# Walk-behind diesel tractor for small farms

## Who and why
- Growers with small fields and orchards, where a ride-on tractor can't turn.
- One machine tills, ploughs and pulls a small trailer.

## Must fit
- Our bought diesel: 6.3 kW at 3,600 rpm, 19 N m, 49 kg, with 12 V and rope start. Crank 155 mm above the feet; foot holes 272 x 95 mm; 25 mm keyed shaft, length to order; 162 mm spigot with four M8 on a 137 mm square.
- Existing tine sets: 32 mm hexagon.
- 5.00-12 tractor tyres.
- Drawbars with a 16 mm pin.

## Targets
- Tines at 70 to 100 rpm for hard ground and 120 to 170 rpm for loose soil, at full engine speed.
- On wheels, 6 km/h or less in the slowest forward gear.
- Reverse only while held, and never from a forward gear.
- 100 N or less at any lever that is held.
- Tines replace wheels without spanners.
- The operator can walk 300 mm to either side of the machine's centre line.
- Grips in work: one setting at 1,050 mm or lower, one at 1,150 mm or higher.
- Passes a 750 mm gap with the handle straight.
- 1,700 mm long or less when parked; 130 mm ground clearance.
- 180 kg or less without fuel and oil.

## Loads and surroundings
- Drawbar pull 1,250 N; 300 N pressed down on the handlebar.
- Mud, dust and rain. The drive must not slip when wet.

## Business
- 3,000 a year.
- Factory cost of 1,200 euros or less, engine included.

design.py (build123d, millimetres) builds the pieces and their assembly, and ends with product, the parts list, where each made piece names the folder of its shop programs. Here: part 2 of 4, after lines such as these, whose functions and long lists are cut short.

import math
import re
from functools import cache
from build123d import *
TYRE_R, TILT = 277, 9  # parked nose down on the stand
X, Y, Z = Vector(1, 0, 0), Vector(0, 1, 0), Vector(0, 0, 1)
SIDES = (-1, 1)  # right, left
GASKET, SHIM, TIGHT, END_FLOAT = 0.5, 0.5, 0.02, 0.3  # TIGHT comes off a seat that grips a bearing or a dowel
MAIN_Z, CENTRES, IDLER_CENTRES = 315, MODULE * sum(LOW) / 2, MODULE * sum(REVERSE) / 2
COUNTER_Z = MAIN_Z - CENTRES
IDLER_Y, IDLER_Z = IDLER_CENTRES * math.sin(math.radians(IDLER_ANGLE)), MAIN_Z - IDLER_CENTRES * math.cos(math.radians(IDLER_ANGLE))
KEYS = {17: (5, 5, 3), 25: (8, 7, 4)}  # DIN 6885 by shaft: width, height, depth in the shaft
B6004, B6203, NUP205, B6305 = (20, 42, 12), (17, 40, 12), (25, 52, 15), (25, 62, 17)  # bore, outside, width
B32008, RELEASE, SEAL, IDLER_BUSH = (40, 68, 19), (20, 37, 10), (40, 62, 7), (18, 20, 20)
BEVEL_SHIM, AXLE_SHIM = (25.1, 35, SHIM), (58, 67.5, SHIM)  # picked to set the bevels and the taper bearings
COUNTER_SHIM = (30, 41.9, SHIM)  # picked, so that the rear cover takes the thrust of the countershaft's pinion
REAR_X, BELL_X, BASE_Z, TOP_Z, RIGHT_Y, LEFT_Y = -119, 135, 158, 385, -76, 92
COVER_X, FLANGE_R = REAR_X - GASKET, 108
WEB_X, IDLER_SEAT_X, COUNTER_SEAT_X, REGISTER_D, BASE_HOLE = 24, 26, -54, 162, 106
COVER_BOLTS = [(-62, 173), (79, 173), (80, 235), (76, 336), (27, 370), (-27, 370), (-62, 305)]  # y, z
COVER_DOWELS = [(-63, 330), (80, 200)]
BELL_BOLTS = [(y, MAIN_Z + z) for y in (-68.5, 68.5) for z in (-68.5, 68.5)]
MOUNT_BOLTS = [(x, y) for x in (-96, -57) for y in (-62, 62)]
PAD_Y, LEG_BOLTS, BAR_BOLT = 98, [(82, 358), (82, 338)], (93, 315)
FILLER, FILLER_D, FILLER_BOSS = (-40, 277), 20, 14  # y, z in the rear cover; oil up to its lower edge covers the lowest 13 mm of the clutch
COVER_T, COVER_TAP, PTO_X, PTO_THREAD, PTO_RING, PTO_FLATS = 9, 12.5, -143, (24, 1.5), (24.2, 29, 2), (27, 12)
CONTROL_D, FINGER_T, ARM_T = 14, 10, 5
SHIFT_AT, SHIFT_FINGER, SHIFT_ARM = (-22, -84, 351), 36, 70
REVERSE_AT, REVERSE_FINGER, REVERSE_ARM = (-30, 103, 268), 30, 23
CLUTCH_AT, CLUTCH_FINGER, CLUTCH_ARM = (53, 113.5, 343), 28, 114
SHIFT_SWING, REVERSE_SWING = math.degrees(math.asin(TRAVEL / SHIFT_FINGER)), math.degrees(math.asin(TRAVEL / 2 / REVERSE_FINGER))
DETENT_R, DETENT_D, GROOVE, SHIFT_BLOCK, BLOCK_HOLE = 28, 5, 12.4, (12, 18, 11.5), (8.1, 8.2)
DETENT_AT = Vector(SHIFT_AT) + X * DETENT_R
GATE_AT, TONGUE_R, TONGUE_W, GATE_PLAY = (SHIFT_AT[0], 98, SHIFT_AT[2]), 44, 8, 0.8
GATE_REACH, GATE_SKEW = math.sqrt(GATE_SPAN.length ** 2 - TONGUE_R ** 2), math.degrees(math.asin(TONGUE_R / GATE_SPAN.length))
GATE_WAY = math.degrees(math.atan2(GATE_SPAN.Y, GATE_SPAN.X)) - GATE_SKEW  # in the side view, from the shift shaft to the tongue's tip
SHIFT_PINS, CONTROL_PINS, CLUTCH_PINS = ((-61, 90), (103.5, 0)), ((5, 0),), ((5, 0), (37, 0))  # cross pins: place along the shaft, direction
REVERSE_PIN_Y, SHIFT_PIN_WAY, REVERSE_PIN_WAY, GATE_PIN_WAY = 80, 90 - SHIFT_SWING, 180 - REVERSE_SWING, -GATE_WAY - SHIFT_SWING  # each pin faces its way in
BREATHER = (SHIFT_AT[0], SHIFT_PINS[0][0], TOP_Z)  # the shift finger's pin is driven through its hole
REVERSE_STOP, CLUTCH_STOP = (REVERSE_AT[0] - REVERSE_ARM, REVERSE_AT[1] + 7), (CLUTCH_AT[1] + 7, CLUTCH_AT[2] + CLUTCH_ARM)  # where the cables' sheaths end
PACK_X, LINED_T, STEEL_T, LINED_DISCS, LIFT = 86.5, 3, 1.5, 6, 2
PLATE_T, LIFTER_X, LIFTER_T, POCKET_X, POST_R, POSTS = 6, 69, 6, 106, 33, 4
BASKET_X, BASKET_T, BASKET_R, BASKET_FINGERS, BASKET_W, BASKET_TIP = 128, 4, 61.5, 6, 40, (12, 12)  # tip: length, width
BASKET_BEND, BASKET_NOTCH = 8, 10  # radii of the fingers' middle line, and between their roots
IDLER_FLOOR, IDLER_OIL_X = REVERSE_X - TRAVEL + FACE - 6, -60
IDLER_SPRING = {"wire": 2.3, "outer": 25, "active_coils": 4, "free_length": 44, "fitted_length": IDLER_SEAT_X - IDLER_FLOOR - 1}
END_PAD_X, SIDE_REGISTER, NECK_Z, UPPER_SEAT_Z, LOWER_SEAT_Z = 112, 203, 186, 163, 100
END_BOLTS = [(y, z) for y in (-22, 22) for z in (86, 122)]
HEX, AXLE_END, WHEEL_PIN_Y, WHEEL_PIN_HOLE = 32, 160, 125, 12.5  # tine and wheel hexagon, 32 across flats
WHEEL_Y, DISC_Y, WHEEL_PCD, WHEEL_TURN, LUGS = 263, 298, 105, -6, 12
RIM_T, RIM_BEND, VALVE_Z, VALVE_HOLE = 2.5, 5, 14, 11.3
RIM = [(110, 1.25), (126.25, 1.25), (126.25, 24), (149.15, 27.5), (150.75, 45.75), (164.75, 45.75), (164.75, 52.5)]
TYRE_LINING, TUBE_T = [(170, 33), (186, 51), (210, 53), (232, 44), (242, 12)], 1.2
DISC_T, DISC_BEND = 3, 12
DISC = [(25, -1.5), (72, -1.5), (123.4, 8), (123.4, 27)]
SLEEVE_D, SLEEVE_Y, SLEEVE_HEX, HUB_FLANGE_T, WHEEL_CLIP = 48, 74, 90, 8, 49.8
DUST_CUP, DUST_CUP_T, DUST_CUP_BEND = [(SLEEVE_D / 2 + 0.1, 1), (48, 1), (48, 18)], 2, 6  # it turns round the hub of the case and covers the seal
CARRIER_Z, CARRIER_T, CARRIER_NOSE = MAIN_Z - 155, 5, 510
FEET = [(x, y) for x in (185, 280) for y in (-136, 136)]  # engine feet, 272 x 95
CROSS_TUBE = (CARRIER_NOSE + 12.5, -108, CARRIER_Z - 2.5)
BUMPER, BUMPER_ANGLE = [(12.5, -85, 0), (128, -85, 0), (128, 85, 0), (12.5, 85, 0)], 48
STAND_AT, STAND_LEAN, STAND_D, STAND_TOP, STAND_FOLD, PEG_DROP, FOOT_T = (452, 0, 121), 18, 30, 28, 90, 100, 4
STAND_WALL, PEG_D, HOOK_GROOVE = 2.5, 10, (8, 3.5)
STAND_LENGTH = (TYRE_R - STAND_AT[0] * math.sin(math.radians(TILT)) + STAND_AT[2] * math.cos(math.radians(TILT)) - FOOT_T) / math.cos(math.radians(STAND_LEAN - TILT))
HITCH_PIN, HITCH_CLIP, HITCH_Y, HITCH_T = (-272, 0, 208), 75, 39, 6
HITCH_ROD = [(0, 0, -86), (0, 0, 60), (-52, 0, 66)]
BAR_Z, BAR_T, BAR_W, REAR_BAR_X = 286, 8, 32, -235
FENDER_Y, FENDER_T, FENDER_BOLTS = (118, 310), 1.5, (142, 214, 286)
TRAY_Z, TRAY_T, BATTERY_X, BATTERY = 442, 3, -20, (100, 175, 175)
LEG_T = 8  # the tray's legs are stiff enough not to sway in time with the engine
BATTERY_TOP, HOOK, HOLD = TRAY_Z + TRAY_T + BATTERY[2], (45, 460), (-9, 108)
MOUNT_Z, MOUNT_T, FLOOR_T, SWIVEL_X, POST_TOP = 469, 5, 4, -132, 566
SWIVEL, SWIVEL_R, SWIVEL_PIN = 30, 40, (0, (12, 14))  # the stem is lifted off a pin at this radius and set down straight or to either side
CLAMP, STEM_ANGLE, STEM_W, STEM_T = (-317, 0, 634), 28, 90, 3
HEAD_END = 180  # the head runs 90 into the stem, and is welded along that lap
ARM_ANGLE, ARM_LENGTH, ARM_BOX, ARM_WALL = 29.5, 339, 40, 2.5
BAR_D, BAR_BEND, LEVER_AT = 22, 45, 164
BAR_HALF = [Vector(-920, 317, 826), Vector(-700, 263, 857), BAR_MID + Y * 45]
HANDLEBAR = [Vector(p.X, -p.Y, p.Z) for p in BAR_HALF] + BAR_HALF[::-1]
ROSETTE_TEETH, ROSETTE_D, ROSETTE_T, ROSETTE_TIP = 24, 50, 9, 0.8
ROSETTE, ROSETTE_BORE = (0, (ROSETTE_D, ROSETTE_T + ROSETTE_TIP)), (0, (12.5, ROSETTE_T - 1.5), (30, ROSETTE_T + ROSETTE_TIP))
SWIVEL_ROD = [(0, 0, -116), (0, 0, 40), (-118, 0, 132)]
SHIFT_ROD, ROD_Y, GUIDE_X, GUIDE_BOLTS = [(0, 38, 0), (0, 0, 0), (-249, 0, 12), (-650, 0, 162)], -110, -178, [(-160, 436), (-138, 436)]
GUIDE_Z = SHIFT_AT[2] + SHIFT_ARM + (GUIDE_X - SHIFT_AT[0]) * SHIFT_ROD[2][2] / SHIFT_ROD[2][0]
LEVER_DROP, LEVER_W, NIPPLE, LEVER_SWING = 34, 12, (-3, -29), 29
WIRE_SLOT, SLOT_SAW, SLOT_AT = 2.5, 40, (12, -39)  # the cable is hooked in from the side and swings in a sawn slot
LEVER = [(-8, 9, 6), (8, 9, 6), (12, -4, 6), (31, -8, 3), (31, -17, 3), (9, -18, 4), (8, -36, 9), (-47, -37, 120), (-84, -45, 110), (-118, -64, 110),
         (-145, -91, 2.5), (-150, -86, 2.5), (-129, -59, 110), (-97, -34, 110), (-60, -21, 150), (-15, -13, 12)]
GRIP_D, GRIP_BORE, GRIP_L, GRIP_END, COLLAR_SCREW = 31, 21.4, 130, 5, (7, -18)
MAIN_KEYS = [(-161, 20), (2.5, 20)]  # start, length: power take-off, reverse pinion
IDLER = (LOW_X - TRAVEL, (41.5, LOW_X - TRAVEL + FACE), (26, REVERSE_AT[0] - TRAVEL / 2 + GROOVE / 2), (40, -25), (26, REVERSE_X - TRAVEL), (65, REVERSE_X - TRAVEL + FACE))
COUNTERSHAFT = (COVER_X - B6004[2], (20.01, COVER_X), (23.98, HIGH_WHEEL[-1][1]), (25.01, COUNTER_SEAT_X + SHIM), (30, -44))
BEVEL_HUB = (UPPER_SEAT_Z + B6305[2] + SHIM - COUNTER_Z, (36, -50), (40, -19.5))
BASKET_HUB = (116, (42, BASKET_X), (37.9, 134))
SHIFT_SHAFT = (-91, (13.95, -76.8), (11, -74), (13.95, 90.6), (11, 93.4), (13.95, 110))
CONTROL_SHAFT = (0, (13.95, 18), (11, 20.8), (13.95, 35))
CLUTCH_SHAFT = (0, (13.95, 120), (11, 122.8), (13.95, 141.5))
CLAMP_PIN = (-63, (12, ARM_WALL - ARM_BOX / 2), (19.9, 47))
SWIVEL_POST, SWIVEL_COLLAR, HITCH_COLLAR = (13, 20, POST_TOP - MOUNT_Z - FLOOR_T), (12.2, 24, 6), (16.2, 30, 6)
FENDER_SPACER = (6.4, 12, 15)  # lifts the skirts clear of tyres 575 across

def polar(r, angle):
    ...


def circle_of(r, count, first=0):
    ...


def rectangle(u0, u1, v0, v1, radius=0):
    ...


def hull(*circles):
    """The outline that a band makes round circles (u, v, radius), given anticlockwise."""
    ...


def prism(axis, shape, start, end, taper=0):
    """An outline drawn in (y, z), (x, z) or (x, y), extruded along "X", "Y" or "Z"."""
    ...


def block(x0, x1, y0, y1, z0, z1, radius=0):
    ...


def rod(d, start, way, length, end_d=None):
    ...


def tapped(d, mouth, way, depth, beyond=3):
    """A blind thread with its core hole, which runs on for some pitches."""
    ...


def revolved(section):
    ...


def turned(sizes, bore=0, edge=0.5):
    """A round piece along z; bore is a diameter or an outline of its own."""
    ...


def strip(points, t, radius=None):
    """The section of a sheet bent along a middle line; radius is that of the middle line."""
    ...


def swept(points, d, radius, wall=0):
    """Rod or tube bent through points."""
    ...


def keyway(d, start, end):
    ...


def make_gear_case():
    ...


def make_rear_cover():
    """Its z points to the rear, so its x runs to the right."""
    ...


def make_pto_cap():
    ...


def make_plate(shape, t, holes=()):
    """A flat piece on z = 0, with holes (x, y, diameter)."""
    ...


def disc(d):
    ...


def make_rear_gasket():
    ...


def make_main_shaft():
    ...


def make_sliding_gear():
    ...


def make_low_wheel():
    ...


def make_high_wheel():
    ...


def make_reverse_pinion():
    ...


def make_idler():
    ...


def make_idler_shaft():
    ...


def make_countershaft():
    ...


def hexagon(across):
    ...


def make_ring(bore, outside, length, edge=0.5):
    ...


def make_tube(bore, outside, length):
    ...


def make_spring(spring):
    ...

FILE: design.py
def make_basket():  # fillet-welded to its hub on both faces
    mid, wall = BASKET_X + BASKET_T / 2, BASKET_R + BASKET_T / 2
    full, half = PACK_X - 1, BASKET_W / 2
    with BuildPart(mode=Mode.PRIVATE) as finger:  # its point turns the discs' lugs into line as the engine goes on
        add(prism("Y", strip([(0, mid), (wall, mid), (wall, full - BASKET_TIP[0])], BASKET_T, BASKET_BEND), -half, half))
        for side in SIDES:
            add(prism("X", [(side * half, full), (side * half, full - BASKET_TIP[0]), (side * BASKET_TIP[1] / 2, full - BASKET_TIP[0])], 0, 70), mode=Mode.SUBTRACT)
    with BuildPart() as basket:
        with PolarLocations(0, BASKET_FINGERS):
            add(finger.part)
        fillet(basket.edges().filter_by(Axis.Z).sort_by(SortBy.LENGTH)[:BASKET_FINGERS], BASKET_NOTCH)
        Hole(19)
    return basket.part


def make_basket_hub():
    with BuildPart() as hub:
        add(turned(BASKET_HUB, 25))
        add(keyway(25, BASKET_HUB[0], BELL_X), mode=Mode.SUBTRACT)
    return hub.part


# ---------------------------------------------------------------- gear, reverse and clutch controls

def make_control_shaft(sizes=CONTROL_SHAFT, pins=CONTROL_PINS):
    with BuildPart() as shaft:
        add(turned(sizes))
        add([Rot(0, 0, way) * rod(4, (-10, 0, z), X, 20) for z, way in pins], mode=Mode.SUBTRACT)
    return shaft.part


def make_shift_shaft():
    return make_control_shaft(SHIFT_SHAFT, SHIFT_PINS)


def make_clutch_shaft():
    return make_control_shaft(CLUTCH_SHAFT, CLUTCH_PINS)


def make_finger(shape, holes, way=180):
    with BuildPart() as finger:
        add(make_plate(shape, FINGER_T, [(0, 0, CONTROL_D), *holes]))
        add(rod(4, (*polar(15, way), FINGER_T / 2), (*polar(-1, way), 0), 30), mode=Mode.SUBTRACT)
    return finger.part


def make_shift_finger():
    places = [polar(DETENT_R, k * SHIFT_SWING) for k in (-1, 0, 1)]
    with BuildSketch(mode=Mode.PRIVATE) as shape:
        add(hull((0, 0, 6), (0, -SHIFT_FINGER, 9), (*places[0], 6.5), (*places[1], 6.5), (*places[2], 6.5)))
        Circle(12)
        with Locations(polar(-16.5, SHIFT_PIN_WAY)):  # a way out for the roll pin
            Circle(4, mode=Mode.SUBTRACT)
    return make_finger(shape.face(), [(0, -SHIFT_FINGER, 8 - TIGHT), *[(x, y, DETENT_D) for x, y in places]], SHIFT_PIN_WAY)


def make_shift_block():  # a bronze shoe that swivels on a finger's pin
    with BuildPart() as shoe:
        Box(*SHIFT_BLOCK, align=(Align.CENTER, Align.CENTER, Align.MIN))
        with Locations((0, 0, SHIFT_BLOCK[2])):
            Hole(BLOCK_HOLE[0] / 2, BLOCK_HOLE[1])
    return shoe.part


def make_gate():  # its x points to the tongue in neutral
    with BuildSketch(mode=Mode.PRIVATE) as shape:
        Polygon((0, -5), polar(2 * GATE_REACH, -SHIFT_SWING - 4), polar(2 * GATE_REACH, SHIFT_SWING + 4), (0, 5), align=None)
        Circle(GATE_REACH - TONGUE_W / 2 - GATE_PLAY, mode=Mode.INTERSECT)
        Circle(12)
        SlotArc(Edge.make_circle(TONGUE_R, Plane((GATE_REACH, TONGUE_R, 0)), 270 - 2 * REVERSE_SWING, 270), TONGUE_W + 2 * GATE_PLAY, mode=Mode.SUBTRACT)
    return make_finger(shape.face(), [], GATE_PIN_WAY)


def make_reverse_finger():
    return make_finger(hull((0, 0, 12), (0, REVERSE_FINGER, 9)), [(0, REVERSE_FINGER, 8 - TIGHT)], REVERSE_PIN_WAY)


def dumbbell(hub, neck, length, end):
    with BuildSketch(mode=Mode.PRIVATE) as shape:
        Circle(hub)
        Rectangle(neck, abs(length), align=(Align.CENTER, Align.MIN if length > 0 else Align.MAX))
        with Locations((0, length)):
            Circle(end)
    return shape.face()


def make_clutch_finger():
    return make_finger(dumbbell(12, 9, -CLUTCH_FINGER, 6), [])


def make_shift_arm():
    return make_plate(dumbbell(14, 12, SHIFT_ARM, 10), ARM_T, [(0, 0, CONTROL_D + 0.1), (0, SHIFT_ARM, 10.3)])


def make_reverse_arm():
    with BuildSketch(mode=Mode.PRIVATE) as shape:
        add(hull((0, 0, 14), (0, TONGUE_R - 2, TONGUE_W / 2 + 3)))
        SlotArc(Edge.make_circle(TONGUE_R, Plane.XY, GATE_WAY + 180 - REVERSE_SWING, 90), TONGUE_W)
    return make_plate(shape.face(), ARM_T, [(0, 0, CONTROL_D + 0.1), (0, REVERSE_ARM, 6)])


def make_clutch_arm():
    return make_plate(hull((0, 0, 14), (0, CLUTCH_ARM, 8)), ARM_T, [(0, 0, CONTROL_D + 0.1), (0, CLUTCH_ARM, 6)])


def make_shift_rod():
    return swept(SHIFT_ROD, 10, 17)


def make_rod_guide():
    with BuildPart() as guide:
        add(prism("Z", strip([(-128, -43.5), (GUIDE_X, -43.5), (GUIDE_X, ROD_Y - 14)], 3), 416, 445))
        add([rod(11.5, (GUIDE_X - 5, ROD_Y, GUIDE_Z), X, 10), *[rod(6.6, (x, -40, z), -Y, 9) for x, z in GUIDE_BOLTS]], mode=Mode.SUBTRACT)
    return guide.part


# ---------------------------------------------------------------- wheels

def make_hub_sleeve():
    with BuildPart() as sleeve:
        add(rod(SLEEVE_D, (0, 0, SLEEVE_Y), Z, DISC_Y + DISC_T - SLEEVE_Y))
        add([prism("Z", hexagon(HEX + 0.3), 0, 200), rod(38, (0, 0, SLEEVE_Y + SLEEVE_HEX), Z, 200), rod(WHEEL_PIN_HOLE, (-30, 0, WHEEL_PIN_Y), X, 60)], mode=Mode.SUBTRACT)
    return sleeve.part


def make_hub_flange():
    return make_plate(disc(136), HUB_FLANGE_T, [(0, 0, SLEEVE_D + 0.2), *[(x, y, 11) for x, y in circle_of(WHEEL_PCD / 2, 4)]])


def make_dust_cup():
    return revolved(strip(DUST_CUP, DUST_CUP_T, DUST_CUP_BEND))


def make_outer_rim_half():  # the rim is pressed as two halves, welded round its well
    return revolved(strip(RIM, RIM_T, RIM_BEND))


def make_inner_rim_half():
    with BuildPart() as rim:
        add(make_outer_rim_half())
        add(rod(VALVE_HOLE, (120, 0, VALVE_Z), X, 10), mode=Mode.SUBTRACT)
    return rim.part


def make_wheel_disc():
    with BuildPart() as dish:
        add(revolved(strip(DISC, DISC_T, DISC_BEND)))
        with Locations(*circle_of(WHEEL_PCD / 2, 4)):
            Hole(5.5)
    return dish.part


def both(half):
    return half + [(r, -z, *rest) for r, z, *rest in half[::-1]]

def make_inner_tube():
    well = RIM[1][0] + RIM_T / 2
    with BuildPart() as tube:
        with BuildSketch(Plane.XZ):
            Polygon(*both([(well, 19.5), (152, 25), *TYRE_LINING]), align=None)
            offset(amount=-TUBE_T, kind=Kind.INTERSECTION, mode=Mode.SUBTRACT)
        revolve(axis=Axis.Z)
        add([rod(VALVE_HOLE - 0.3, (well + TUBE_T / 2, 0, VALVE_Z), -X, 20, 8), rod(7.7, (well, 0, VALVE_Z), -X, 34)])
    return tube.part


def make_tyre():
    wall = [(150.3, 33), (150.9, 40.5), (156, 44.4), (167, 44.4), (178, 59, 20), (192, 61.5), (194, 64.5), (198, 64.5), (200, 62.5), (214, 62, 50), (241, 52, 25),
            (253, 14, 70)]
    tread = revolved([(248, -13), (236, -49), (212, -58), *both([(222, 64), (266, 61, 8), (TYRE_R, 25, 60)])[::-1], (212, 58), (236, 49), (248, 13)])
    with BuildPart() as tyre:
        for side in SIDES:  # chevron lugs, staggered; their points meet the ground first
            with PolarLocations(0, LUGS, 7.5 * side):
                add(prism("X", [(u, side * v) for u, v in ((-52, -7), (-28, -7), (24, 36), (40, 70), (18, 70), (3, 41), (-52, 6))], 190, 290))
        add(tread, mode=Mode.INTERSECT)
        add(revolved(both(wall) + both(TYRE_LINING)[::-1]))
    return tyre.part

# ---------------------------------------------------------------- chassis

def make_carrier():
    mid, t = CARRIER_Z - CARRIER_T / 2, CARRIER_T
    rear, front = Vector(230, 175), Vector(CARRIER_NOSE, 100)
    half = [(140, 45), (160, 160, 15), tuple(rear)[:2], tuple(front)[:2]]
    with BuildPart() as carrier:
        add(prism("Z", half + [(x, -y, *r) for x, y, *r in half[::-1]], CARRIER_Z - t, CARRIER_Z))
        add(prism("Y", strip([(145, mid), (END_PAD_X + t / 2, mid), (END_PAD_X + t / 2, 68)], t), -45, 45))
        skirt = Plane(rear, x_dir=front - rear, z_dir=Z) * prism("X", strip([(-5, mid), (2.5 * t, mid), (2.5 * t, CARRIER_Z - 32)], t), 8, (front - rear).length - 8)
        add([skirt, skirt.mirror(Plane.XZ)])
        add([rod(11, (x, y, CARRIER_Z), -Z, t) for x, y in FEET] + [rod(11, (END_PAD_X, y, z), X, t) for y, z in END_BOLTS], mode=Mode.SUBTRACT)
    return carrier.part


def make_cross_tube():
    return make_tube(21, 25, -2 * CROSS_TUBE[1])


def make_bumper():
    return swept(BUMPER, 20, 40, 2)


STAND_STOP = polar((STAND_D + PEG_D) / 2 / math.sin(math.radians(45)), 135 + STAND_LEAN)  # one pin stops the leg down and folded
STAND_ANCHOR = polar(22, 45 + STAND_LEAN)  # the spring passes over centre half way
STAND_TOP_Z, STAND_Y, STAND_SPRING_Y, PEG_LENGTH, STAND_PIN_LENGTH = CARRIER_Z - CARRIER_T - STAND_AT[2], 20, 40, 140, 42
STAND_HOOK = HOOK_GROOVE[0] / 2 + 1.55  # from a pin's middle to that of the wire in its groove
STAND_PEG, STAND_PIN = [(0, (PEG_D, at - HOOK_GROOVE[1] / 2), (HOOK_GROOVE[0], at + HOOK_GROOVE[1] / 2), (PEG_D, length))
                        for at, length in ((10, PEG_LENGTH), (STAND_SPRING_Y - STAND_Y + 4, STAND_PIN_LENGTH))]
STAND_SPRING = {"wire": 3, "outer": 20, "active_coils": 20, "free_length": 96,
                "fitted_length": math.dist(STAND_ANCHOR, polar(PEG_DROP, STAND_LEAN - 90)) + 2 * STAND_HOOK}


def make_stand_spring():
    with BuildPart() as spring:
        add(make_spring(STAND_SPRING))
        add([rod(PEG_D + 0.1, (0, -15, z), Y, 30) for z in (STAND_HOOK, STAND_SPRING["fitted_length"] - STAND_HOOK)], mode=Mode.SUBTRACT)
    return spring.part


def make_stand_lug():
    return make_plate([(-39, STAND_TOP_Z), (-39, -2, 6), (-8, -18, 10), (24, -18, 10), (24, STAND_TOP_Z)], 4,
                      [(0, 0, 10.3), (*STAND_STOP, PEG_D + 0.2), (*STAND_ANCHOR, PEG_D + 0.2)])


def make_stand_leg():
    with BuildPart() as leg:
        add(rod(STAND_D, (0, 0, STAND_TOP), -Z, 400) - rod(STAND_D - 2 * STAND_WALL, (0, 0, STAND_TOP), -Z, 400))
        split(bisect_by=Plane((0, 0, -STAND_LENGTH), z_dir=Z.rotate(Axis.Y, STAND_LEAN - TILT)))
        add([rod(10.3, (0, -20, 0), Y, 40), rod(PEG_D + 0.2, (0, -20, -PEG_DROP), Y, 40)], mode=Mode.SUBTRACT)
    return leg.part


def make_stand_foot():
    return make_plate(disc(58), FOOT_T, [(0, 0, 5)])


def make_stand_peg():
    return turned(STAND_PEG)


def make_stand_pin():
    return turned(STAND_PIN)


def make_hitch_plate():
    return make_plate(rectangle(-HITCH_Y - HITCH_T, HITCH_Y + HITCH_T, 68, 140), HITCH_T, [(y, z, 11) for y, z in END_BOLTS])


def make_hitch_cheek():
    front, rear = -END_PAD_X - HITCH_T, REAR_BAR_X - 13
    return make_plate([(front, 68), (-135, 68, 10), (-232, 130, 10), (-262, 130, 6), (-262, 214, 6), (rear, 220, 6), (rear, BAR_Z), (rear + 26, BAR_Z),
                       (rear + 26, 205, 20), (-150, 140, 10), (front, 140)], HITCH_T)


def make_clevis():
    x, _, top = HITCH_PIN
    with BuildPart() as clevis:
        add(prism("Y", strip([(x - 30, top - 3), (x + 40, top - 3), (x + 40, top - 70), (x - 30, top - 70)], HITCH_T), -HITCH_Y, HITCH_Y))
        add(prism("Z", [(x + 50, -HITCH_Y), (x + 50, HITCH_Y), (x - 24, HITCH_Y, 25), (x - 24, -HITCH_Y, 25)], top - 80, top), mode=Mode.INTERSECT)
        add(rod(16.5, HITCH_PIN, -Z, 80), mode=Mode.SUBTRACT)
    return clevis.part


def make_hitch_pin():
    with BuildPart() as pin:
        add(swept(HITCH_ROD, 16, 24))
        add(rod(3.5, (-10, 0, -HITCH_CLIP), X, 20), mode=Mode.SUBTRACT)
    return pin.part


def make_rear_bar():
    return make_plate(rectangle(-BAR_W / 2, BAR_W / 2, 8 - FENDER_Y[1], FENDER_Y[1] - 8, 4), BAR_T, [(0, side * y, 6.6) for y in FENDER_BOLTS for side in SIDES])


def make_side_bar():
    with BuildPart() as bar:
        add(prism("X", strip([(PAD_Y + BAR_T / 2, 327), (PAD_Y + BAR_T / 2, BAR_Z + BAR_T / 2), (FENDER_Y[1] - 8, BAR_Z + BAR_T / 2)], BAR_T, 2 * BAR_T), -BAR_W / 2, BAR_W / 2))
        add([rod(9, (0, PAD_Y, BAR_BOLT[1]), Y, BAR_T), *[rod(6.6, (0, y, BAR_Z), Z, BAR_T) for y in FENDER_BOLTS]], mode=Mode.SUBTRACT)
    return bar.part


def make_fender(side):
    """Its underside lies on z = 0; the outer skirt deepens toward the rear."""
    rear, front, (inner, outer), t = REAR_BAR_X - BAR_W / 2, BAR_BOLT[0] + BAR_W / 2, FENDER_Y, FENDER_T
    with BuildPart() as fender:
        add(prism("X", strip([(side * inner, t / 2), (side * outer, t / 2), (side * outer, -40)], t), rear, front))
        add(prism("Y", [(rear, 5), (rear, -30, 4), (front, -9, 3), (front, 5)], -400, 400), mode=Mode.INTERSECT)
        with Locations(*[(x, side * y) for x in (REAR_BAR_X, BAR_BOLT[0]) for y in FENDER_BOLTS]):
            Hole(3.3)
    return fender.part


def make_flap():
    half, t = (FENDER_Y[1] - FENDER_Y[0]) / 2, FENDER_T
    with BuildPart() as flap:
        add(prism("Y", strip([(12, t / 2), (-20, t / 2), (-85, -72)], t), -half, half))
        fillet(flap.edges().filter_by(lambda edge: edge.length < 2 * t).sort_by(Axis.Z)[:2], 10)
        with Locations(*[(0, y - FENDER_BOLTS[1]) for y in FENDER_BOLTS]):
            Hole(3.3)
    return flap.part


def make_battery_tray():
    t, mid, top, rear, front = TRAY_T, TRAY_Z + TRAY_T / 2, TRAY_Z + 34, BATTERY_X - 2, BATTERY_X + BATTERY[0] + 2
    side = PAD_Y - t / 2
    with BuildPart() as tray:
        add(prism("X", strip([(-side, top), (-side, mid), (side, mid), (side, top)], t), rear + 8, front - 8))
        add(prism("Y", strip([(rear, top + 4), (rear, mid), (front, mid), (front, top)], t), 9 - PAD_Y, PAD_Y - 9))
        add(prism("X", rectangle(60, 132, TRAY_Z + 8, top + 4, 3), rear - t / 2, rear + t / 2))  # stop of the clutch cable
        add([rod(6.5, (HOOK[0], -PAD_Y, HOOK[1]), Y, 2 * PAD_Y), rod(6.5, (rear - t, *CLUTCH_STOP), X, 2 * t)], mode=Mode.SUBTRACT)
    return tray.part


def make_battery_leg():
    return make_plate([(72, 328, 4), (92, 328, 4), (92, 612, 4), (76, 612, 4), (72, 451, 3), (-12, 451, 3), (-12, 440, 3), (72, 398, 6)], LEG_T,
                      [(x, z, 9) for x, z in LEG_BOLTS])


def make_battery_bar():
    with BuildPart() as bar:
        add(prism("Y", strip([(4, BATTERY_TOP + 1.5), (BATTERY_X - 5.5, BATTERY_TOP + 1.5), (BATTERY_X - 5.5, BATTERY_TOP - 22)], 3), -118, 118))
        add([rod(6.6, (HOLD[0], side * HOLD[1], BATTERY_TOP), Z, 3) for side in SIDES], mode=Mode.SUBTRACT)
    return bar.part


def battery_rod(side):
    return [(HOOK[0], side * 91, HOOK[1]), (HOOK[0], side * HOLD[1], HOOK[1]), (HOLD[0], side * HOLD[1], BATTERY_TOP - 20), (HOLD[0], side * HOLD[1], BATTERY_TOP + 24)]


def make_battery_rod(side):
    return swept(battery_rod(side), 6, 9)


# ---------------------------------------------------------------- handle

def make_stem_mount():
    low, high = TOP_Z + MOUNT_T / 2, MOUNT_Z - MOUNT_T / 2
    with BuildPart() as mount:
        add(prism("X", strip([(RIGHT_Y, low), (-39.5, low), (-39.5, high), (39.5, high), (39.5, low), (120, low)], MOUNT_T, 2 * MOUNT_T), -200, -30))
        add(prism("Y", [(-190, 480), (-190, 428, 5), (-112, 402, 5), (-112, 380), (-41, 380), (-41, 428, 12), (-88, 456, 3), (-88, 480)], -100, 130), mode=Mode.INTERSECT)
        add([rod(9, (x, y, TOP_Z), Z, MOUNT_T) for x, y in MOUNT_BOLTS] + [rod(6.6, (x, -30, z), -Y, 15) for x, z in GUIDE_BOLTS], mode=Mode.SUBTRACT)
        add([rod(d, (SWIVEL_X - r, 0, MOUNT_Z), -Z, MOUNT_T) for d, r in ((13, 0), (12.2, SWIVEL_R))], mode=Mode.SUBTRACT)
        add(rod(6.5, (*REVERSE_STOP, TOP_Z), Z, MOUNT_T), mode=Mode.SUBTRACT)  # stop of the reverse cable
    return mount.part


def on_stem(x, z):
    """A point of the side view, along and square to the stem from the tilt clamp."""
    p = (Vector(x, 0, z) - Vector(CLAMP)).rotate(Axis.Y, -STEM_ANGLE)
    return p.X, p.Z


def channel(width, t, web, legs, start, end):
    half, mid = (width - t) / 2, web - math.copysign(t / 2, web - legs)
    return prism("X", strip([(-half, legs), (-half, mid), (half, mid), (half, legs)], t), start, end)


def make_stem():
    with BuildPart() as stem:
        add(channel(STEM_W, STEM_T, 16, -90, 90, 300))
        add(prism("Y", [(90, 20), (267, 20), (267, 6), (*on_stem(-84, MOUNT_Z + 3), 3), (*on_stem(-189, MOUNT_Z + 3), 20), (90, -83)], -50, 50), mode=Mode.INTERSECT)
        with BuildSketch(Plane.XY.offset(16)):
            with Locations((on_stem(SWIVEL_X, 552)[0], 0)):
                SlotOverall(25.5, SWIVEL_POST[1] + 0.2)
        extrude(amount=-STEM_T, mode=Mode.SUBTRACT)
    return stem.part


def make_stem_floor():
    half, mid = STEM_W / 2 - STEM_T, MOUNT_Z + FLOOR_T / 2
    with BuildPart() as floor:
        add(prism("Y", strip([(-82, 512), (-87, mid), (-188, mid), (-272, 516.5)], FLOOR_T), -half, half))
        with BuildSketch(Plane((SWIVEL_X, 0, MOUNT_Z))):
            with Locations((0, 0), *[polar(-SWIVEL_R, k * SWIVEL) for k in (-1, 0, 1)]):
                Circle(6.25)
        extrude(amount=FLOOR_T, mode=Mode.SUBTRACT)
    return floor.part


def make_swivel_pin():
    return turned(SWIVEL_PIN)


def make_stem_head():
    with BuildPart() as head:
        add(channel(STEM_W - 2 * STEM_T, 4, 16 - STEM_T, -40, -30, HEAD_END))
        with BuildPart(mode=Mode.INTERSECT):
            add([prism("Y", [(-9, -25), (20, -36, 10), (HEAD_END, -36), (HEAD_END, 20), (36, 20), (36, 4), (0, 4)], -50, 50), rod(54, (0, -50, 0), Y, 100)])
        add(block(-40, 36, -50, 50, 4, 20), mode=Mode.SUBTRACT)
        for side in SIDES:
            add(rod(54, (0, side * (STEM_W / 2 - STEM_T - 4), 0), Y * side, 4))
        add([rod(12.5, (0, 0, 0), -Y, 50), rod(20.3, (0, 0, 0), Y, 50)], mode=Mode.SUBTRACT)
    return head.part


def make_tool_box():
    with BuildPart() as box:
        add(channel(STEM_W - 2 * STEM_T, 2, -83, -38, -46, 90))
        add(prism("Y", [(-46, -90), (-46, -46, 6), (-34, -38, 6), (90, -38), (90, -90)], -50, 50), mode=Mode.INTERSECT)
        add(prism("Y", strip([(-40, -82), (-50, -82), (-50, -48)], 2), 8 - STEM_W / 2, STEM_W / 2 - 8))
    return box.part


def make_swivel_lever():
    return swept(SWIVEL_ROD, 12, 20)


def make_handle_arm():
    with BuildPart() as arm:
        with BuildSketch(Plane.YZ.offset(22)):
            RectangleRounded(ARM_BOX, ARM_BOX, 5)
            RectangleRounded(ARM_BOX - 2 * ARM_WALL, ARM_BOX - 2 * ARM_WALL, 5 - ARM_WALL, mode=Mode.SUBTRACT)
        extrude(amount=-ARM_LENGTH - 22)
        add([rod(12.5, (0, 0, 0), -Y, 30), rod(20, (0, 0, 0), Y, 30), rod(5, (0, 0, -30), Z, 60)], mode=Mode.SUBTRACT)
        add(rod(BAR_D + 0.2, (-ARM_LENGTH, -30, 0), Y, 60), mode=Mode.SUBTRACT)
    return arm.part


def make_handlebar():
    return swept(HANDLEBAR, BAR_D, BAR_BEND, 2)


def make_rosette():
    slope = math.tan(math.pi / 2 / ROSETTE_TEETH)
    with BuildPart() as rosette:
        add(turned(ROSETTE, ROSETTE_BORE))
        groove = Plane((0, 0, ROSETTE_T - 0.02), x_dir=(1, 0, -slope), z_dir=(slope, 0, 1)) * prism("X", [(0, 0), (2.6, 2.6), (-2.6, 2.6)], 13, 27)
        for k in range(ROSETTE_TEETH):
            add(Rot(0, 0, 360 * k / ROSETTE_TEETH) * groove, mode=Mode.SUBTRACT)
    return rosette.part


def make_clamp_pin():
    with BuildPart() as pin:
        add(turned(CLAMP_PIN))
        add(rod(5, (-15, 0, 0), X, 30), mode=Mode.SUBTRACT)
    return pin.part


def make_lever_bracket():
    half = LEVER_W / 2 + 1.3
    with BuildPart() as bracket:
        add(prism("Z", strip([(-12, -half), (32, -half), (32, half), (-12, half)], 2), -70, 0))
        add(prism("Y", [(-9, -9.05), (-9, -43, 4), (9, -46, 3), (12, -68, 3), (40, -68), (40, -11.2), (27, -11.2), (27, -9.05)], -20, 20), mode=Mode.INTERSECT)
        add([rod(6.2, (0, -20, -LEVER_DROP), Y, 40), rod(4, (28, 0, NIPPLE[1] - LEVER_DROP), X, 8)], mode=Mode.SUBTRACT)
    return bracket.part


def hand_lever_forging():
    with BuildPart(mode=Mode.PRIVATE) as forging:
        add(prism("Y", LEVER, 0, -LEVER_W / 2))
        draft(forging.faces() - forging.faces().filter_by(Plane.XZ), Plane.XZ, 10)
        mirror(about=Plane.XZ)
    return forging.part


def make_hand_lever():
    with BuildPart() as lever:
        add(hand_lever_forging())
        add([rod(6.2, (0, -10, 0), Y, 20), rod(6, (NIPPLE[0], -10, NIPPLE[1]), Y, 20)], mode=Mode.SUBTRACT)
        add(rod(SLOT_SAW, (SLOT_AT[0], -WIRE_SLOT / 2, SLOT_AT[1]), Y, WIRE_SLOT), mode=Mode.SUBTRACT)
        add(block(NIPPLE[0] - WIRE_SLOT / 2, NIPPLE[0] + WIRE_SLOT / 2, 0, LEVER_W, NIPPLE[1] - 12, NIPPLE[1]), mode=Mode.SUBTRACT)
    return lever.part


@cache
def grip_outside():
    r = GRIP_D / 2
    with BuildPart(mode=Mode.PRIVATE) as grip:
        add(revolved([(0, 0), (r + 1.5, 0, 4), (r + 1.5, 8, 1), (r, 9.5), (r, GRIP_L - 7), (r + 2.5, GRIP_L - 4.5, 1), (r + 2.5, GRIP_L, 1), (0, GRIP_L)]))
        stud = prism("X", [(4.4, 0), (0, 6.8), (-4.4, 0), (0, -6.8)], r - 0.8, r + 0.9, 35)
        add([Pos(0, 0, 17 + 7.5 * row) * Rot(0, 0, 36 * k + 18 * row) * stud for row in range(14) for k in range(10)])
    return grip.part


def make_grip():
    with BuildPart() as grip:
        add(grip_outside())
        add(rod(GRIP_BORE, (0, 0, GRIP_END), Z, GRIP_L), mode=Mode.SUBTRACT)
    return grip.part


# ---------------------------------------------------------------- bought: the engine

def make_engine_block():
    flange = BELL_X + GASKET
    with BuildPart() as engine:
        add(block(150, 300, -148, 128, 182, 400, 24))
        add(block(168, 297, -152, 152, CARRIER_Z, CARRIER_Z + 16, 3))
        add(block(170, 296, -118, 112, CARRIER_Z + 5, 200))
        add(block(168, 178, -153, 133, 196, 390, 4))  # seam of the side cover
        for x, y in FEET:
            add(rod(34, (x, y, CARRIER_Z + 16), Z, 30), mode=Mode.SUBTRACT)
            add(rod(11, (x, y, CARRIER_Z), Z, 20), mode=Mode.SUBTRACT)
        add([rod(2 * FLANGE_R, (flange, 0, MAIN_Z), X, 20), rod(REGISTER_D - 0.1, (flange, 0, MAIN_Z), -X, 4)])
        add(rod(148, (flange, 0, MAIN_Z), -X, 4), mode=Mode.SUBTRACT)
        add([tapped(8, (flange, y, z), X, 20) for y, z in BELL_BOLTS], mode=Mode.SUBTRACT)
        add(block(185, 280, -48, 58, 390, 585, 8))  # barrel and head
        add([prism("Z", rectangle(168, 296, -64, 74, 16), z, z + 4) for z in range(410, 560, 12)])
        add(block(195, 270, -35, 45, 575, 606, 10))  # rocker cover
        add([rod(8, (200, 10, 600), Z, 42), rod(16, (200, 10, 636), Z, 12)])  # decompression lever
        add([rod(46, (222, -120, 385), (0, -1, 2), 30), rod(20, (222, -120, 385), (0, -1, 2), 50)])  # injection pump
        add([rod(12, (x, -152, z), Y, 20) for x, z in ((196, 372), (252, 378), (280, 350), (282, 230))])
        add([rod(30, (204, -158, 204), Y, 25), Pos(204, 0, 204) * prism("Y", hexagon(17), -168, -150)])  # oil drain
        add([rod(14, (x, -110, 395), Z, 43) for x in (200, 285)])  # tank posts
        add([rod(40, (198, -160, 323), Y, 20), rod(16, (236, -160, 266), Y, 20)])
        add(rod(40, (275, -30, 548), X, 140))  # inlet pipe
        add(rod(36, (230, 50, 520), Y, 50))  # exhaust stub
        add(rod(8, (173, 133, 365), Y, 10))  # earth stud
        add(rod(35.2, (130, 0, MAIN_Z), X, 150), mode=Mode.SUBTRACT)
    return engine.part


def make_crankshaft():  # its end is 25 mm with an 8 mm key to DIN 6885
    with BuildPart() as shaft:
        add(turned((BASKET_HUB[0] + 1, (24.98, BASKET_HUB[-1][1]), (35, 279))))
        add(block(8, 15.5, -4, 4, BASKET_HUB[0] + 1, BASKET_HUB[-1][1]))
        add(tapped(8, (0, 0, BASKET_HUB[0] + 1), Z, 22), mode=Mode.SUBTRACT)
    return shaft.part


def fan_outline(fan, corner):
    return hull((0, MAIN_Z, fan), (50, 490, corner), (-40, 490, corner))


def make_fuel_tank():
    with BuildPart() as tank:
        add(block(103, 335, -215, -70, 438, 610, 26))
        add(prism("Y", rectangle(101, 337, 436, 612, 28), -143.5, -141.5) - prism("Y", rectangle(180, 300, 430, 440), -150, -130))  # welded seam
        add(rod(52, (232, -140, 600), Z, 16))
        add([Pos(x, -104, 608) * flanged_head(8, 12) for x in (170, 192, 272)])  # bolts of its upper bracket
        add([Pos(160, -175, 0) * prism("Z", hexagon(19), 422, 440), swept([(160, -175, 428), (200, -178, 430), (222, -172, 420), (222, -150.5, 420)], 6, 9)])  # fuel cock and hose
        add(prism("X", fan_outline(150, 28), 299, 340), mode=Mode.SUBTRACT)
    return tank.part

def make_fuel_cap():
    with BuildPart() as cap:
        Cylinder(32, 18, align=(Align.CENTER, Align.CENTER, Align.MIN))
        fillet(cap.edges().sort_by(Axis.Z)[-1], 4)
        with PolarLocations(36, 10):
            Hole(6.5)
    return cap.part


def make_fan_cover():
    with BuildPart() as cover:
        add(prism("X", fan_outline(140, 25), 314, 372))
        fillet(cover.edges().group_by(Axis.X)[-1], 16)
    return cover.part


def make_fan_plate():
    return prism("X", fan_outline(149, 27), 300, 314)


def make_recoil_starter():
    with BuildPart() as starter:
        add(revolved([(0, 372), (94, 372), (94, 376), (88, 376), (82, 428, 12), (0, 432)]))
        with PolarLocations(86, 22, 50, 260):  # air slots
            add(block(-6, 6, -3, 3, 384, 410), mode=Mode.SUBTRACT)
        add(rod(22, (-25, -55, 412), (-0.3, -0.8, 0.5), 46))
        add(rod(18, (-64, -92, 420), (0.85, 0, 0.53), 70))  # rope handle
    return starter.part


def make_air_cleaner():
    with BuildPart() as cleaner:
        add(revolved([(0, 0), (52, 0, 4), (52, 10), (50, 12), (50, 70), (53, 72), (53, 80), (50, 82), (50, 172, 5), (20, 172), (20, 190), (46, 190), (42, 212, 18),
                      (0, 215)]))
        add(swept([(48, 0, 76), (66, 0, 68), (62, 0, 42), (50, 0, 24)], 4, 8))  # clip of the oil bowl
        add(block(48, 58, -7, 7, 14, 30, 2))
        add(rod(40, (-60, 0, 133), X, 15), mode=Mode.SUBTRACT)
    return cleaner.part


def make_silencer():
    with BuildPart() as silencer:
        add(block(130, 310, 100, 215, 455, 590, 24))
        add(rod(28, (260, 210, 550), Y, 35) - rod(24, (260, 215, 550), Y, 30))
    return silencer.part

def make_starter_motor():
    with BuildPart() as motor:
        add([rod(76, (190, 172, 340), X, 110), rod(44, (215, 172, 395), X, 85), block(270, 300, 128, 160, 320, 360)])
        add([rod(8, (215, 172 + y, 400), -X, 12) for y in (-10, 10)])
    return motor.part


def make_key_box():
    with BuildPart() as box:
        add([block(185, 265, 128, 175, 225, 290, 5), rod(22, (240, 175, 258), Y, 6), block(239, 241, 181, 196, 247, 269)])
    return box.part


def make_governor_plate():
    with BuildPart() as plate:
        add(prism("Y", [(160, 355, 6), (236, 355, 10), (240, 335), (262, 338, 6), (262, 296, 6), (222, 280, 8), (208, 238, 6), (176, 238, 6), (150, 305, 8),
                        (168, 325)], -163, -160))
        add([rod(d, (x, -163, z), -Y, h) for d, x, z, h in ((26, 198, 323, 3), (12, 198, 323, 8), (10, 180, 254, 5), (10, 250, 318, 5), (8, 190, 346, 4))])
        add(prism("Y", hull((198, 323, 11), (166, 300, 6)), -166, -163))  # speed lever
    return plate.part


def make_governor_knob():
    with BuildPart() as knob:
        add(revolved([(0, 0), (8, 0), (8, 12), (16, 14), (16, 26, 4), (0, 26)]))
        with PolarLocations(19, 6):
            Hole(5)
    return knob.part


# ---------------------------------------------------------------- bought: other units and standard parts

def make_battery():
    long, wide, high = BATTERY
    with BuildPart() as battery:
        add(block(0, long, -wide / 2, wide / 2, 0, high, 4))
        add(prism("Z", rectangle(-1, long + 1, -1 - wide / 2, wide / 2 + 1, 5), high - 22, high))  # lid
        for side in SIDES:
            add([block(x, x + 24, side * wide / 2 - 1, side * wide / 2 + 1, z, z + 34) for x in (10, 38, 66) for z in (36, 74, 112)], mode=Mode.SUBTRACT)  # ribbed ends
            add(block(66, 94, side * 60 - 6, side * 60 + 6, high, high + 20, 2) - rod(7, (80, side * 60 - 6, high + 11), Y, 12))
    return battery.part


def bar_collar(side):
    """A slit band that an M5 screw draws shut on the handlebar."""
    with BuildPart(mode=Mode.PRIVATE) as collar:
        add([rod(28, (-6, 0, 0), X, 12), block(-5, 5, -COLLAR_SCREW[0], COLLAR_SCREW[0], -24, -11, 2)])
        add([rod(BAR_D, (-6, 0, 0), X, 12), block(-6, 6, -1, 1, -24, 0), *[rod(d, (0, 0, COLLAR_SCREW[1]), Y * side * way, 8) for d, way in ((5.5, 1), (5, -1))]],
            mode=Mode.SUBTRACT)
    return collar.part


def make_throttle_body():
    with BuildPart() as body:
        add([bar_collar(-1), revolved([(0, 11.5), (16, 11.5), (16, 22, 3), (5, 22), (5, 27), (7, 27), (7, 29), (0, 29)])])
    return body.part


def make_throttle_lever():
    with BuildPart() as lever:
        add(prism("Z", hull((0, 0, 14), (-56, 0, 5)), 22, 27))
        add(swept([(-50, 0, 24.5), (-62, 0, 26), (-60, 0, 36)], 4.5, 5))
        Hole(5.05)
    return lever.part


def make_stop_switch():
    with BuildPart() as switch:
        add([bar_collar(1), block(-6, 44, -42, -11.5, -27, 12, 7), rod(18, (20, -42, -8), -Y, 5)])
    return switch.part


def make_tilt_lever():
    with BuildPart() as lever:
        add([turned((0, (26, 24))), rod(11, (6, 0, 13), (1, 0, 0.2), 100, 9), Pos(108, 0, 34) * Solid.make_sphere(14)])
        add(rod(12, (0, 0, 0), Z, 24), mode=Mode.SUBTRACT)
    return lever.part


def make_knob(d, thread, depth):
    with BuildPart() as knob:
        with Locations((0, 0, 0.4 * d)):
            Sphere(d / 2)
        split(bisect_by=Plane.XY)
        add(rod(thread, (0, 0, 0), Z, depth), mode=Mode.SUBTRACT)
    return knob.part


def make_adjuster():
    with BuildPart() as adjuster:
        add(make_hex_bolt(6, 30, 8, 10))
        add([rod(2.5, (0, 0, -30), Z, 40), rod(5.2, (0, 0, 2), Z, 8)], mode=Mode.SUBTRACT)
    return adjuster.part


def make_rubber_pad():
    return revolved([(0, 0), (10, 0), (10, -8, 2), (0, -8)])


def make_tube_plug():
    return revolved([(0, 0), (7.7, 0), (7.7, -13), (9.3, -13), (10.5, -11), (10.5, 0), (12.5, 0), (12.5, 4, 1.6), (0, 4)])


HEADS = {6: (10, 6.6, 14.2), 8: (13, 8.1, 18), 10: (15, 9.2, 22.3), 12: (13, 9, 17), 20: (19, 10, 25)}  # flats, height, flange; 12 and 20 are plugs


def flanged_head(d, height):
    flats, _, flange = HEADS[d]
    return prism("Z", hexagon(flats), 0, height) + rod(flange, (0, 0, 0), Z, 0.2 * d)


@cache
def make_bolt(d, length):
    with BuildPart() as bolt:
        add([flanged_head(d, HEADS[d][1]), rod(d, (0, 0, 0), -Z, length)])
    return bolt.part


@cache
def make_nut(d):
    with BuildPart() as nut:
        add(flanged_head(d, d))
        Hole(d / 2)
    return nut.part


def make_hex_nut(d, flats, height):
    return make_plate(hexagon(flats), height, [(0, 0, d)])


def make_hex_bolt(d, length, flats, height):
    return prism("Z", hexagon(flats), 0, height) + rod(d, (0, 0, 0), -Z, length)


def make_button_screw():
    return revolved([(0, -25), (3, -25), (3, 0), (5.25, 0), (5, 3.3, 3), (0, 3.3)]) - prism("Z", hexagon(4), 1, 4)


def make_shoulder_screw():
    return turned((-2 * STAND_Y - 13, (8, -2 * STAND_Y), (10, 0), (16, 7))) - prism("Z", hexagon(5), 3, 8)


def make_collar_screw():
    return revolved([(0, -16), (2.5, -16), (2.5, 0), (4.75, 0), (4.75, 3.7, 2), (0, 3.7)])


def make_wing_nut():
    with BuildPart() as nut:
        add([rod(12, (0, 0, 0), Z, 7.8, 9.6), prism("Y", [(-5, 2), (5, 2), (15, 12), (12, 15.6), (4, 7), (-4, 7), (-12, 15.6), (-15, 12)], -1.2, 1.2)])
        Hole(3)
    return nut.part


def make_pin(d, length):
    return turned((0, (d, length)))


def make_spring_pin(d, length):
    return make_tube(0.6 * d, d, length) - block(0, d, -0.3, 0.3, 0, length)


def make_clevis_pin():
    return turned((-55, (12, 0), (20, 4))) - rod(3.5, (0, -9, -WHEEL_CLIP), Y, 18)


def make_r_clip(wire, pin):
    r = (pin + wire) / 2
    return swept([(8 * wire, 0, 0), (-12 * wire, 0, 0), (-12 * wire, 5 * wire, 0), (-r, 0.42 * r, 0), (0, 1.42 * r, 0), (r, 0.42 * r, 0), (2 * r, r, 0)], wire, 1.2 * wire)


def make_key(d, length):
    width, height, depth = KEYS[d]
    return prism("X", rectangle(-width / 2, width / 2, 0, length, width / 2 - 0.001), d / 2 - depth, d / 2 - depth + height)


def make_inner_ring(bore, outside, width):
    return make_ring(bore, bore + 0.32 * (outside - bore), width)


def make_outer_ring(bore, outside, width):
    inner, race = (bore + 0.32 * (outside - bore)) / 2 + 0.05, (outside - 0.25 * (outside - bore)) / 2
    return revolved([(inner, 0.6), (race, 0.6), (race, 0), (outside / 2, 0, 0.6), (outside / 2, width, 0.6), (race, width), (race, width - 0.6), (inner, width - 0.6)])


def make_taper_cup():
    return revolved([(29, 0), (34, 0, 1), (34, 14.5), (32.6, 14.5)])


def make_taper_cone():
    return revolved([(20, 0), (23.5, 0), (23.5, 2), (29.45, 2), (32.6, 14.7), (26.5, 16), (26.5, 19), (20, 19, 1)])


def make_seal():
    return revolved([(20, 0.2), (22, 0), (31, 0), (31, 7), (28.5, 7), (28.5, 2), (23, 2), (23, 6.5), (21.5, 6.5), (20, 5), (21.5, 1.5)])


def make_release_bearing():
    return turned((0, RELEASE[1:]), (0, (RELEASE[0] + 1, 6), (RELEASE[0], RELEASE[2])))


def make_circlip():
    return make_tube(54, 65, 2) - block(0, 40, -5, 5, 0, 2)


def make_plunger_body():
    return turned((-19, (10, 0))) - rod(6.1, (0, 0, 0), -Z, 12) - block(-6, 6, -0.8, 0.8, -19, -17)


# ---------------------------------------------------------------- assembly

PARKED = Location((0, 0, TYRE_R), (0, TILT, 0))


def at(point, way=Z, x_dir=None):
    """A place on the machine, with the piece's z along way."""
    return PARKED * Location(Plane(Vector(point), z_dir=way, x_dir=x_dir))


def along(x=0, y=0, z=MAIN_Z):
    """A place on a shaft that runs fore and aft."""
    return at((x, y, z), X, -Z)


def across(point, turn=0):
    """A place for a piece drawn in the side view, its z toward the right."""
    return at(point, -Y, X) * Rot(0, 0, turn)


def spot(*point):
    return tuple((PARKED * Location(Vector(*point))).position)


def aim(*way):
    return tuple(Vector(*way).rotate(Axis.Y, TILT))


def grip_plane(side):
    """On the handlebar above a lever's pivot, x forward along the tube."""
    end, bend = (Vector(p.X, side * p.Y, p.Z) for p in BAR_HALF[:2])
    way = (bend - end).normalized()
    return Plane(end + way * LEVER_AT, x_dir=way, z_dir=way.cross(Z.cross(way)))


def rod_end(points, back):
    """The place of a knob on the end of a bent rod."""
    way = (Vector(points[-1]) - Vector(points[-2])).normalized()
    return Location(Plane(Vector(points[-1]) - way * back, z_dir=way))


if __name__ == "__main__":
    here, stem, arm = at((0, 0, 0), Z, X), at(CLAMP, Z, X) * Rot(0, STEM_ANGLE, 0), at(CLAMP, Z, X) * Rot(0, ARM_ANGLE, 0)
    counter, idler, upright, axle = along(z=COUNTER_Z), along(0, IDLER_Y, IDLER_Z), at((0, 0, 0), -Z, X), across((0, 0, 0))
    hubs = [at((0, 0, 0), Y * side, X) for side in SIDES]
    wheels = [hub * Rot(0, 0, -side * WHEEL_TURN) for hub, side in zip(hubs, SIDES)]
    grips = [PARKED * Location(grip_plane(side)) for side in SIDES]
    levers, (throttle, switch) = [grip * Pos(0, 0, -LEVER_DROP) for grip in grips], [grip * Pos(-16, 0, 0) for grip in grips]
    shift, reverse, clutch = (across((x, 0, z), turn) for (x, _, z), turn in ((SHIFT_AT, SHIFT_SWING), (REVERSE_AT, REVERSE_SWING), (CLUTCH_AT, 0)))
    shift_shaft, reverse_shaft, clutch_shaft = (at((x, y, z), Y, X) for (x, _, z), y in ((SHIFT_AT, 0), (REVERSE_AT, REVERSE_PIN_Y - FINGER_T / 2), (CLUTCH_AT, -21)))
    blocks = [shift * Pos(0, -SHIFT_FINGER, 14.6) * Rot(0, 0, -SHIFT_SWING), reverse * Pos(0, REVERSE_FINGER, -63.2) * Rot(180, 0, 0) * Rot(0, 0, REVERSE_SWING)]
    filler = at((COVER_X - FILLER_BOSS, *FILLER), -X)
    controls = [(shift_shaft, SHIFT_SHAFT, SHIFT_PINS), (reverse_shaft, CONTROL_SHAFT, CONTROL_PINS), (clutch_shaft, CLUTCH_SHAFT, CLUTCH_PINS)]
    detent, hook = Vector(DETENT_AT.X, -66.5, DETENT_AT.Z), Vector(SHIFT_AT[0], ROD_Y, SHIFT_AT[2] + SHIFT_ARM)
    stand = at(STAND_AT, Z, X) * Rot(0, -STAND_LEAN, 0)
    anchor = Vector(STAND_AT) + Vector(STAND_ANCHOR[0], STAND_SPRING_Y, STAND_ANCHOR[1])
    peg = Vector(STAND_AT) + Vector(0, STAND_SPRING_Y, -PEG_DROP).rotate(Axis.Y, -STAND_LEAN)
    pull = (peg - anchor).normalized()
    fender_z, posts = BAR_Z + BAR_T + FENDER_SPACER[2], circle_of(POST_R, POSTS)
    fender_bolts = [(x, side * y, fender_z + FENDER_T * layers) for x, layers in ((REAR_BAR_X, 2), (BAR_BOLT[0], 1)) for side in SIDES for y in FENDER_BOLTS]
    wheel_bolts = [wheel * Pos(x, y, 0) for wheel in wheels for x, y in circle_of(WHEEL_PCD / 2, 4)]
    shaft_ends = at((BASKET_HUB[0], 0, MAIN_Z), -X), at((0, 0, COUNTER_Z + BEVEL_HUB[-1][1]))
    cable_stops = [(at((BATTERY_X - 2, *CLUTCH_STOP), -X), TRAY_T), (at((*REVERSE_STOP, TOP_Z + MOUNT_T / 2)), MOUNT_T)]  # middle of the plate, its thickness
    adjusters = [place * Pos(0, 0, 20) for place, _ in cable_stops]
    tyre, lever, grip, rosette, finger = make_tyre(), make_hand_lever(), make_grip(), make_rosette(), make_clutch_finger()
    assembly = Compound(children=[
        here * make_gear_case(),  # Gear case-1
        at((COVER_X, 0, 0), -X, -Y) * make_rear_cover(),  # Rear cover-1
        at((COVER_X, 0, 0), X, Y) * make_rear_gasket(),  # Rear gasket-1
        *[at((COVER_X - COVER_T, y, z), -X) * make_bolt(8, 20) for y, z in COVER_BOLTS],  # Cover bolt
        *[at((REAR_X + 8, y, z), -X) * make_pin(8, 16) for y, z in COVER_DOWELS],  # Cover dowel
        at((PTO_X, 0, MAIN_Z), -X) * make_tube(*PTO_RING),  # PTO ring-1
        along() * make_pto_cap(),  # PTO cap-1
        filler * make_tube(FILLER_D + 0.2, 24, 1.5),  # Filler ring-1
        filler * Pos(0, 0, 1.5) * make_bolt(FILLER_D, 14),  # Filler plug-1
        at(BREATHER) * make_tube(12.2, 16, 1.5),  # Breather ring-1
        at(BREATHER) * Pos(0, 0, 1.5) * make_bolt(12, 12),  # Breather plug-1
        along() * make_main_shaft(),  # Main shaft-1
        along() * make_sliding_gear(),  # Sliding gear-1
        along() * make_reverse_pinion(),  # Reverse pinion-1
        along(MAIN_KEYS[1][0]) * make_key(17, MAIN_KEYS[1][1]),  # Pinion key-1
        *[along(x) * make_inner_ring(*B6203) for x in (WEB_X, COVER_X - B6203[2])],  # Main bearing inner
        *[along(x) * make_outer_ring(*B6203) for x in (WEB_X, COVER_X - B6203[2])],  # Main bearing outer
        counter * make_countershaft(),  # Countershaft-1
        counter * make_low_wheel(),  # Low wheel-1
        counter * make_high_wheel(),  # High wheel-1
        *[place * make_tube(*BEVEL_SHIM) for place in (along(COUNTER_SEAT_X, z=COUNTER_Z), at((0, 0, LOWER_SEAT_Z), -Z), at((0, 0, UPPER_SEAT_Z + B6305[2])))],  # Bevel shim
        counter * Pos(0, 0, COUNTERSHAFT[0]) * make_inner_ring(*B6004),  # Counter bearing inner-1
        counter * Pos(0, 0, COUNTERSHAFT[0]) * make_outer_ring(*B6004),  # Counter bearing outer-1
        counter * Pos(0, 0, COUNTERSHAFT[0] - SHIM) * make_tube(*COUNTER_SHIM),  # Counter shim-1
        *[place * make_inner_ring(*NUP205) for place in (along(COUNTER_SEAT_X - NUP205[2], z=COUNTER_Z), at((0, 0, LOWER_SEAT_Z)))],  # Pinion bearing inner
        *[place * make_outer_ring(*NUP205) for place in (along(COUNTER_SEAT_X - NUP205[2], z=COUNTER_Z), at((0, 0, LOWER_SEAT_Z)))],  # Pinion bearing outer
        idler * make_idler(),  # Idler-1
        idler * make_idler_shaft(),  # Idler shaft-1
        *[idler * Pos(0, 0, x) * make_tube(*IDLER_BUSH) for x in (IDLER[0] + 0.5, IDLER_FLOOR - 0.5 - IDLER_BUSH[2])],  # Idler bush
        idler * Pos(0, 0, IDLER_FLOOR) * make_tube(18.1, 25, 1),  # Idler washer-1
        idler * Pos(0, 0, IDLER_FLOOR + 1) * make_spring(IDLER_SPRING),  # Idler spring-1
        shift_shaft * make_shift_shaft(),  # Shift shaft-1
        reverse_shaft * make_control_shaft(),  # Control shaft-1
        clutch_shaft * make_clutch_shaft(),  # Clutch shaft-1
        *[place * Pos(0, 0, end - 1.4) * Solid.make_torus(6.5, 1) for place, sizes, _ in controls for _, end in sizes[2::2]],  # O-ring
        shift * Pos(0, 0, 56) * make_shift_finger(),  # Shift finger-1
        reverse * Pos(0, 0, -85) * make_reverse_finger(),  # Reverse finger-1
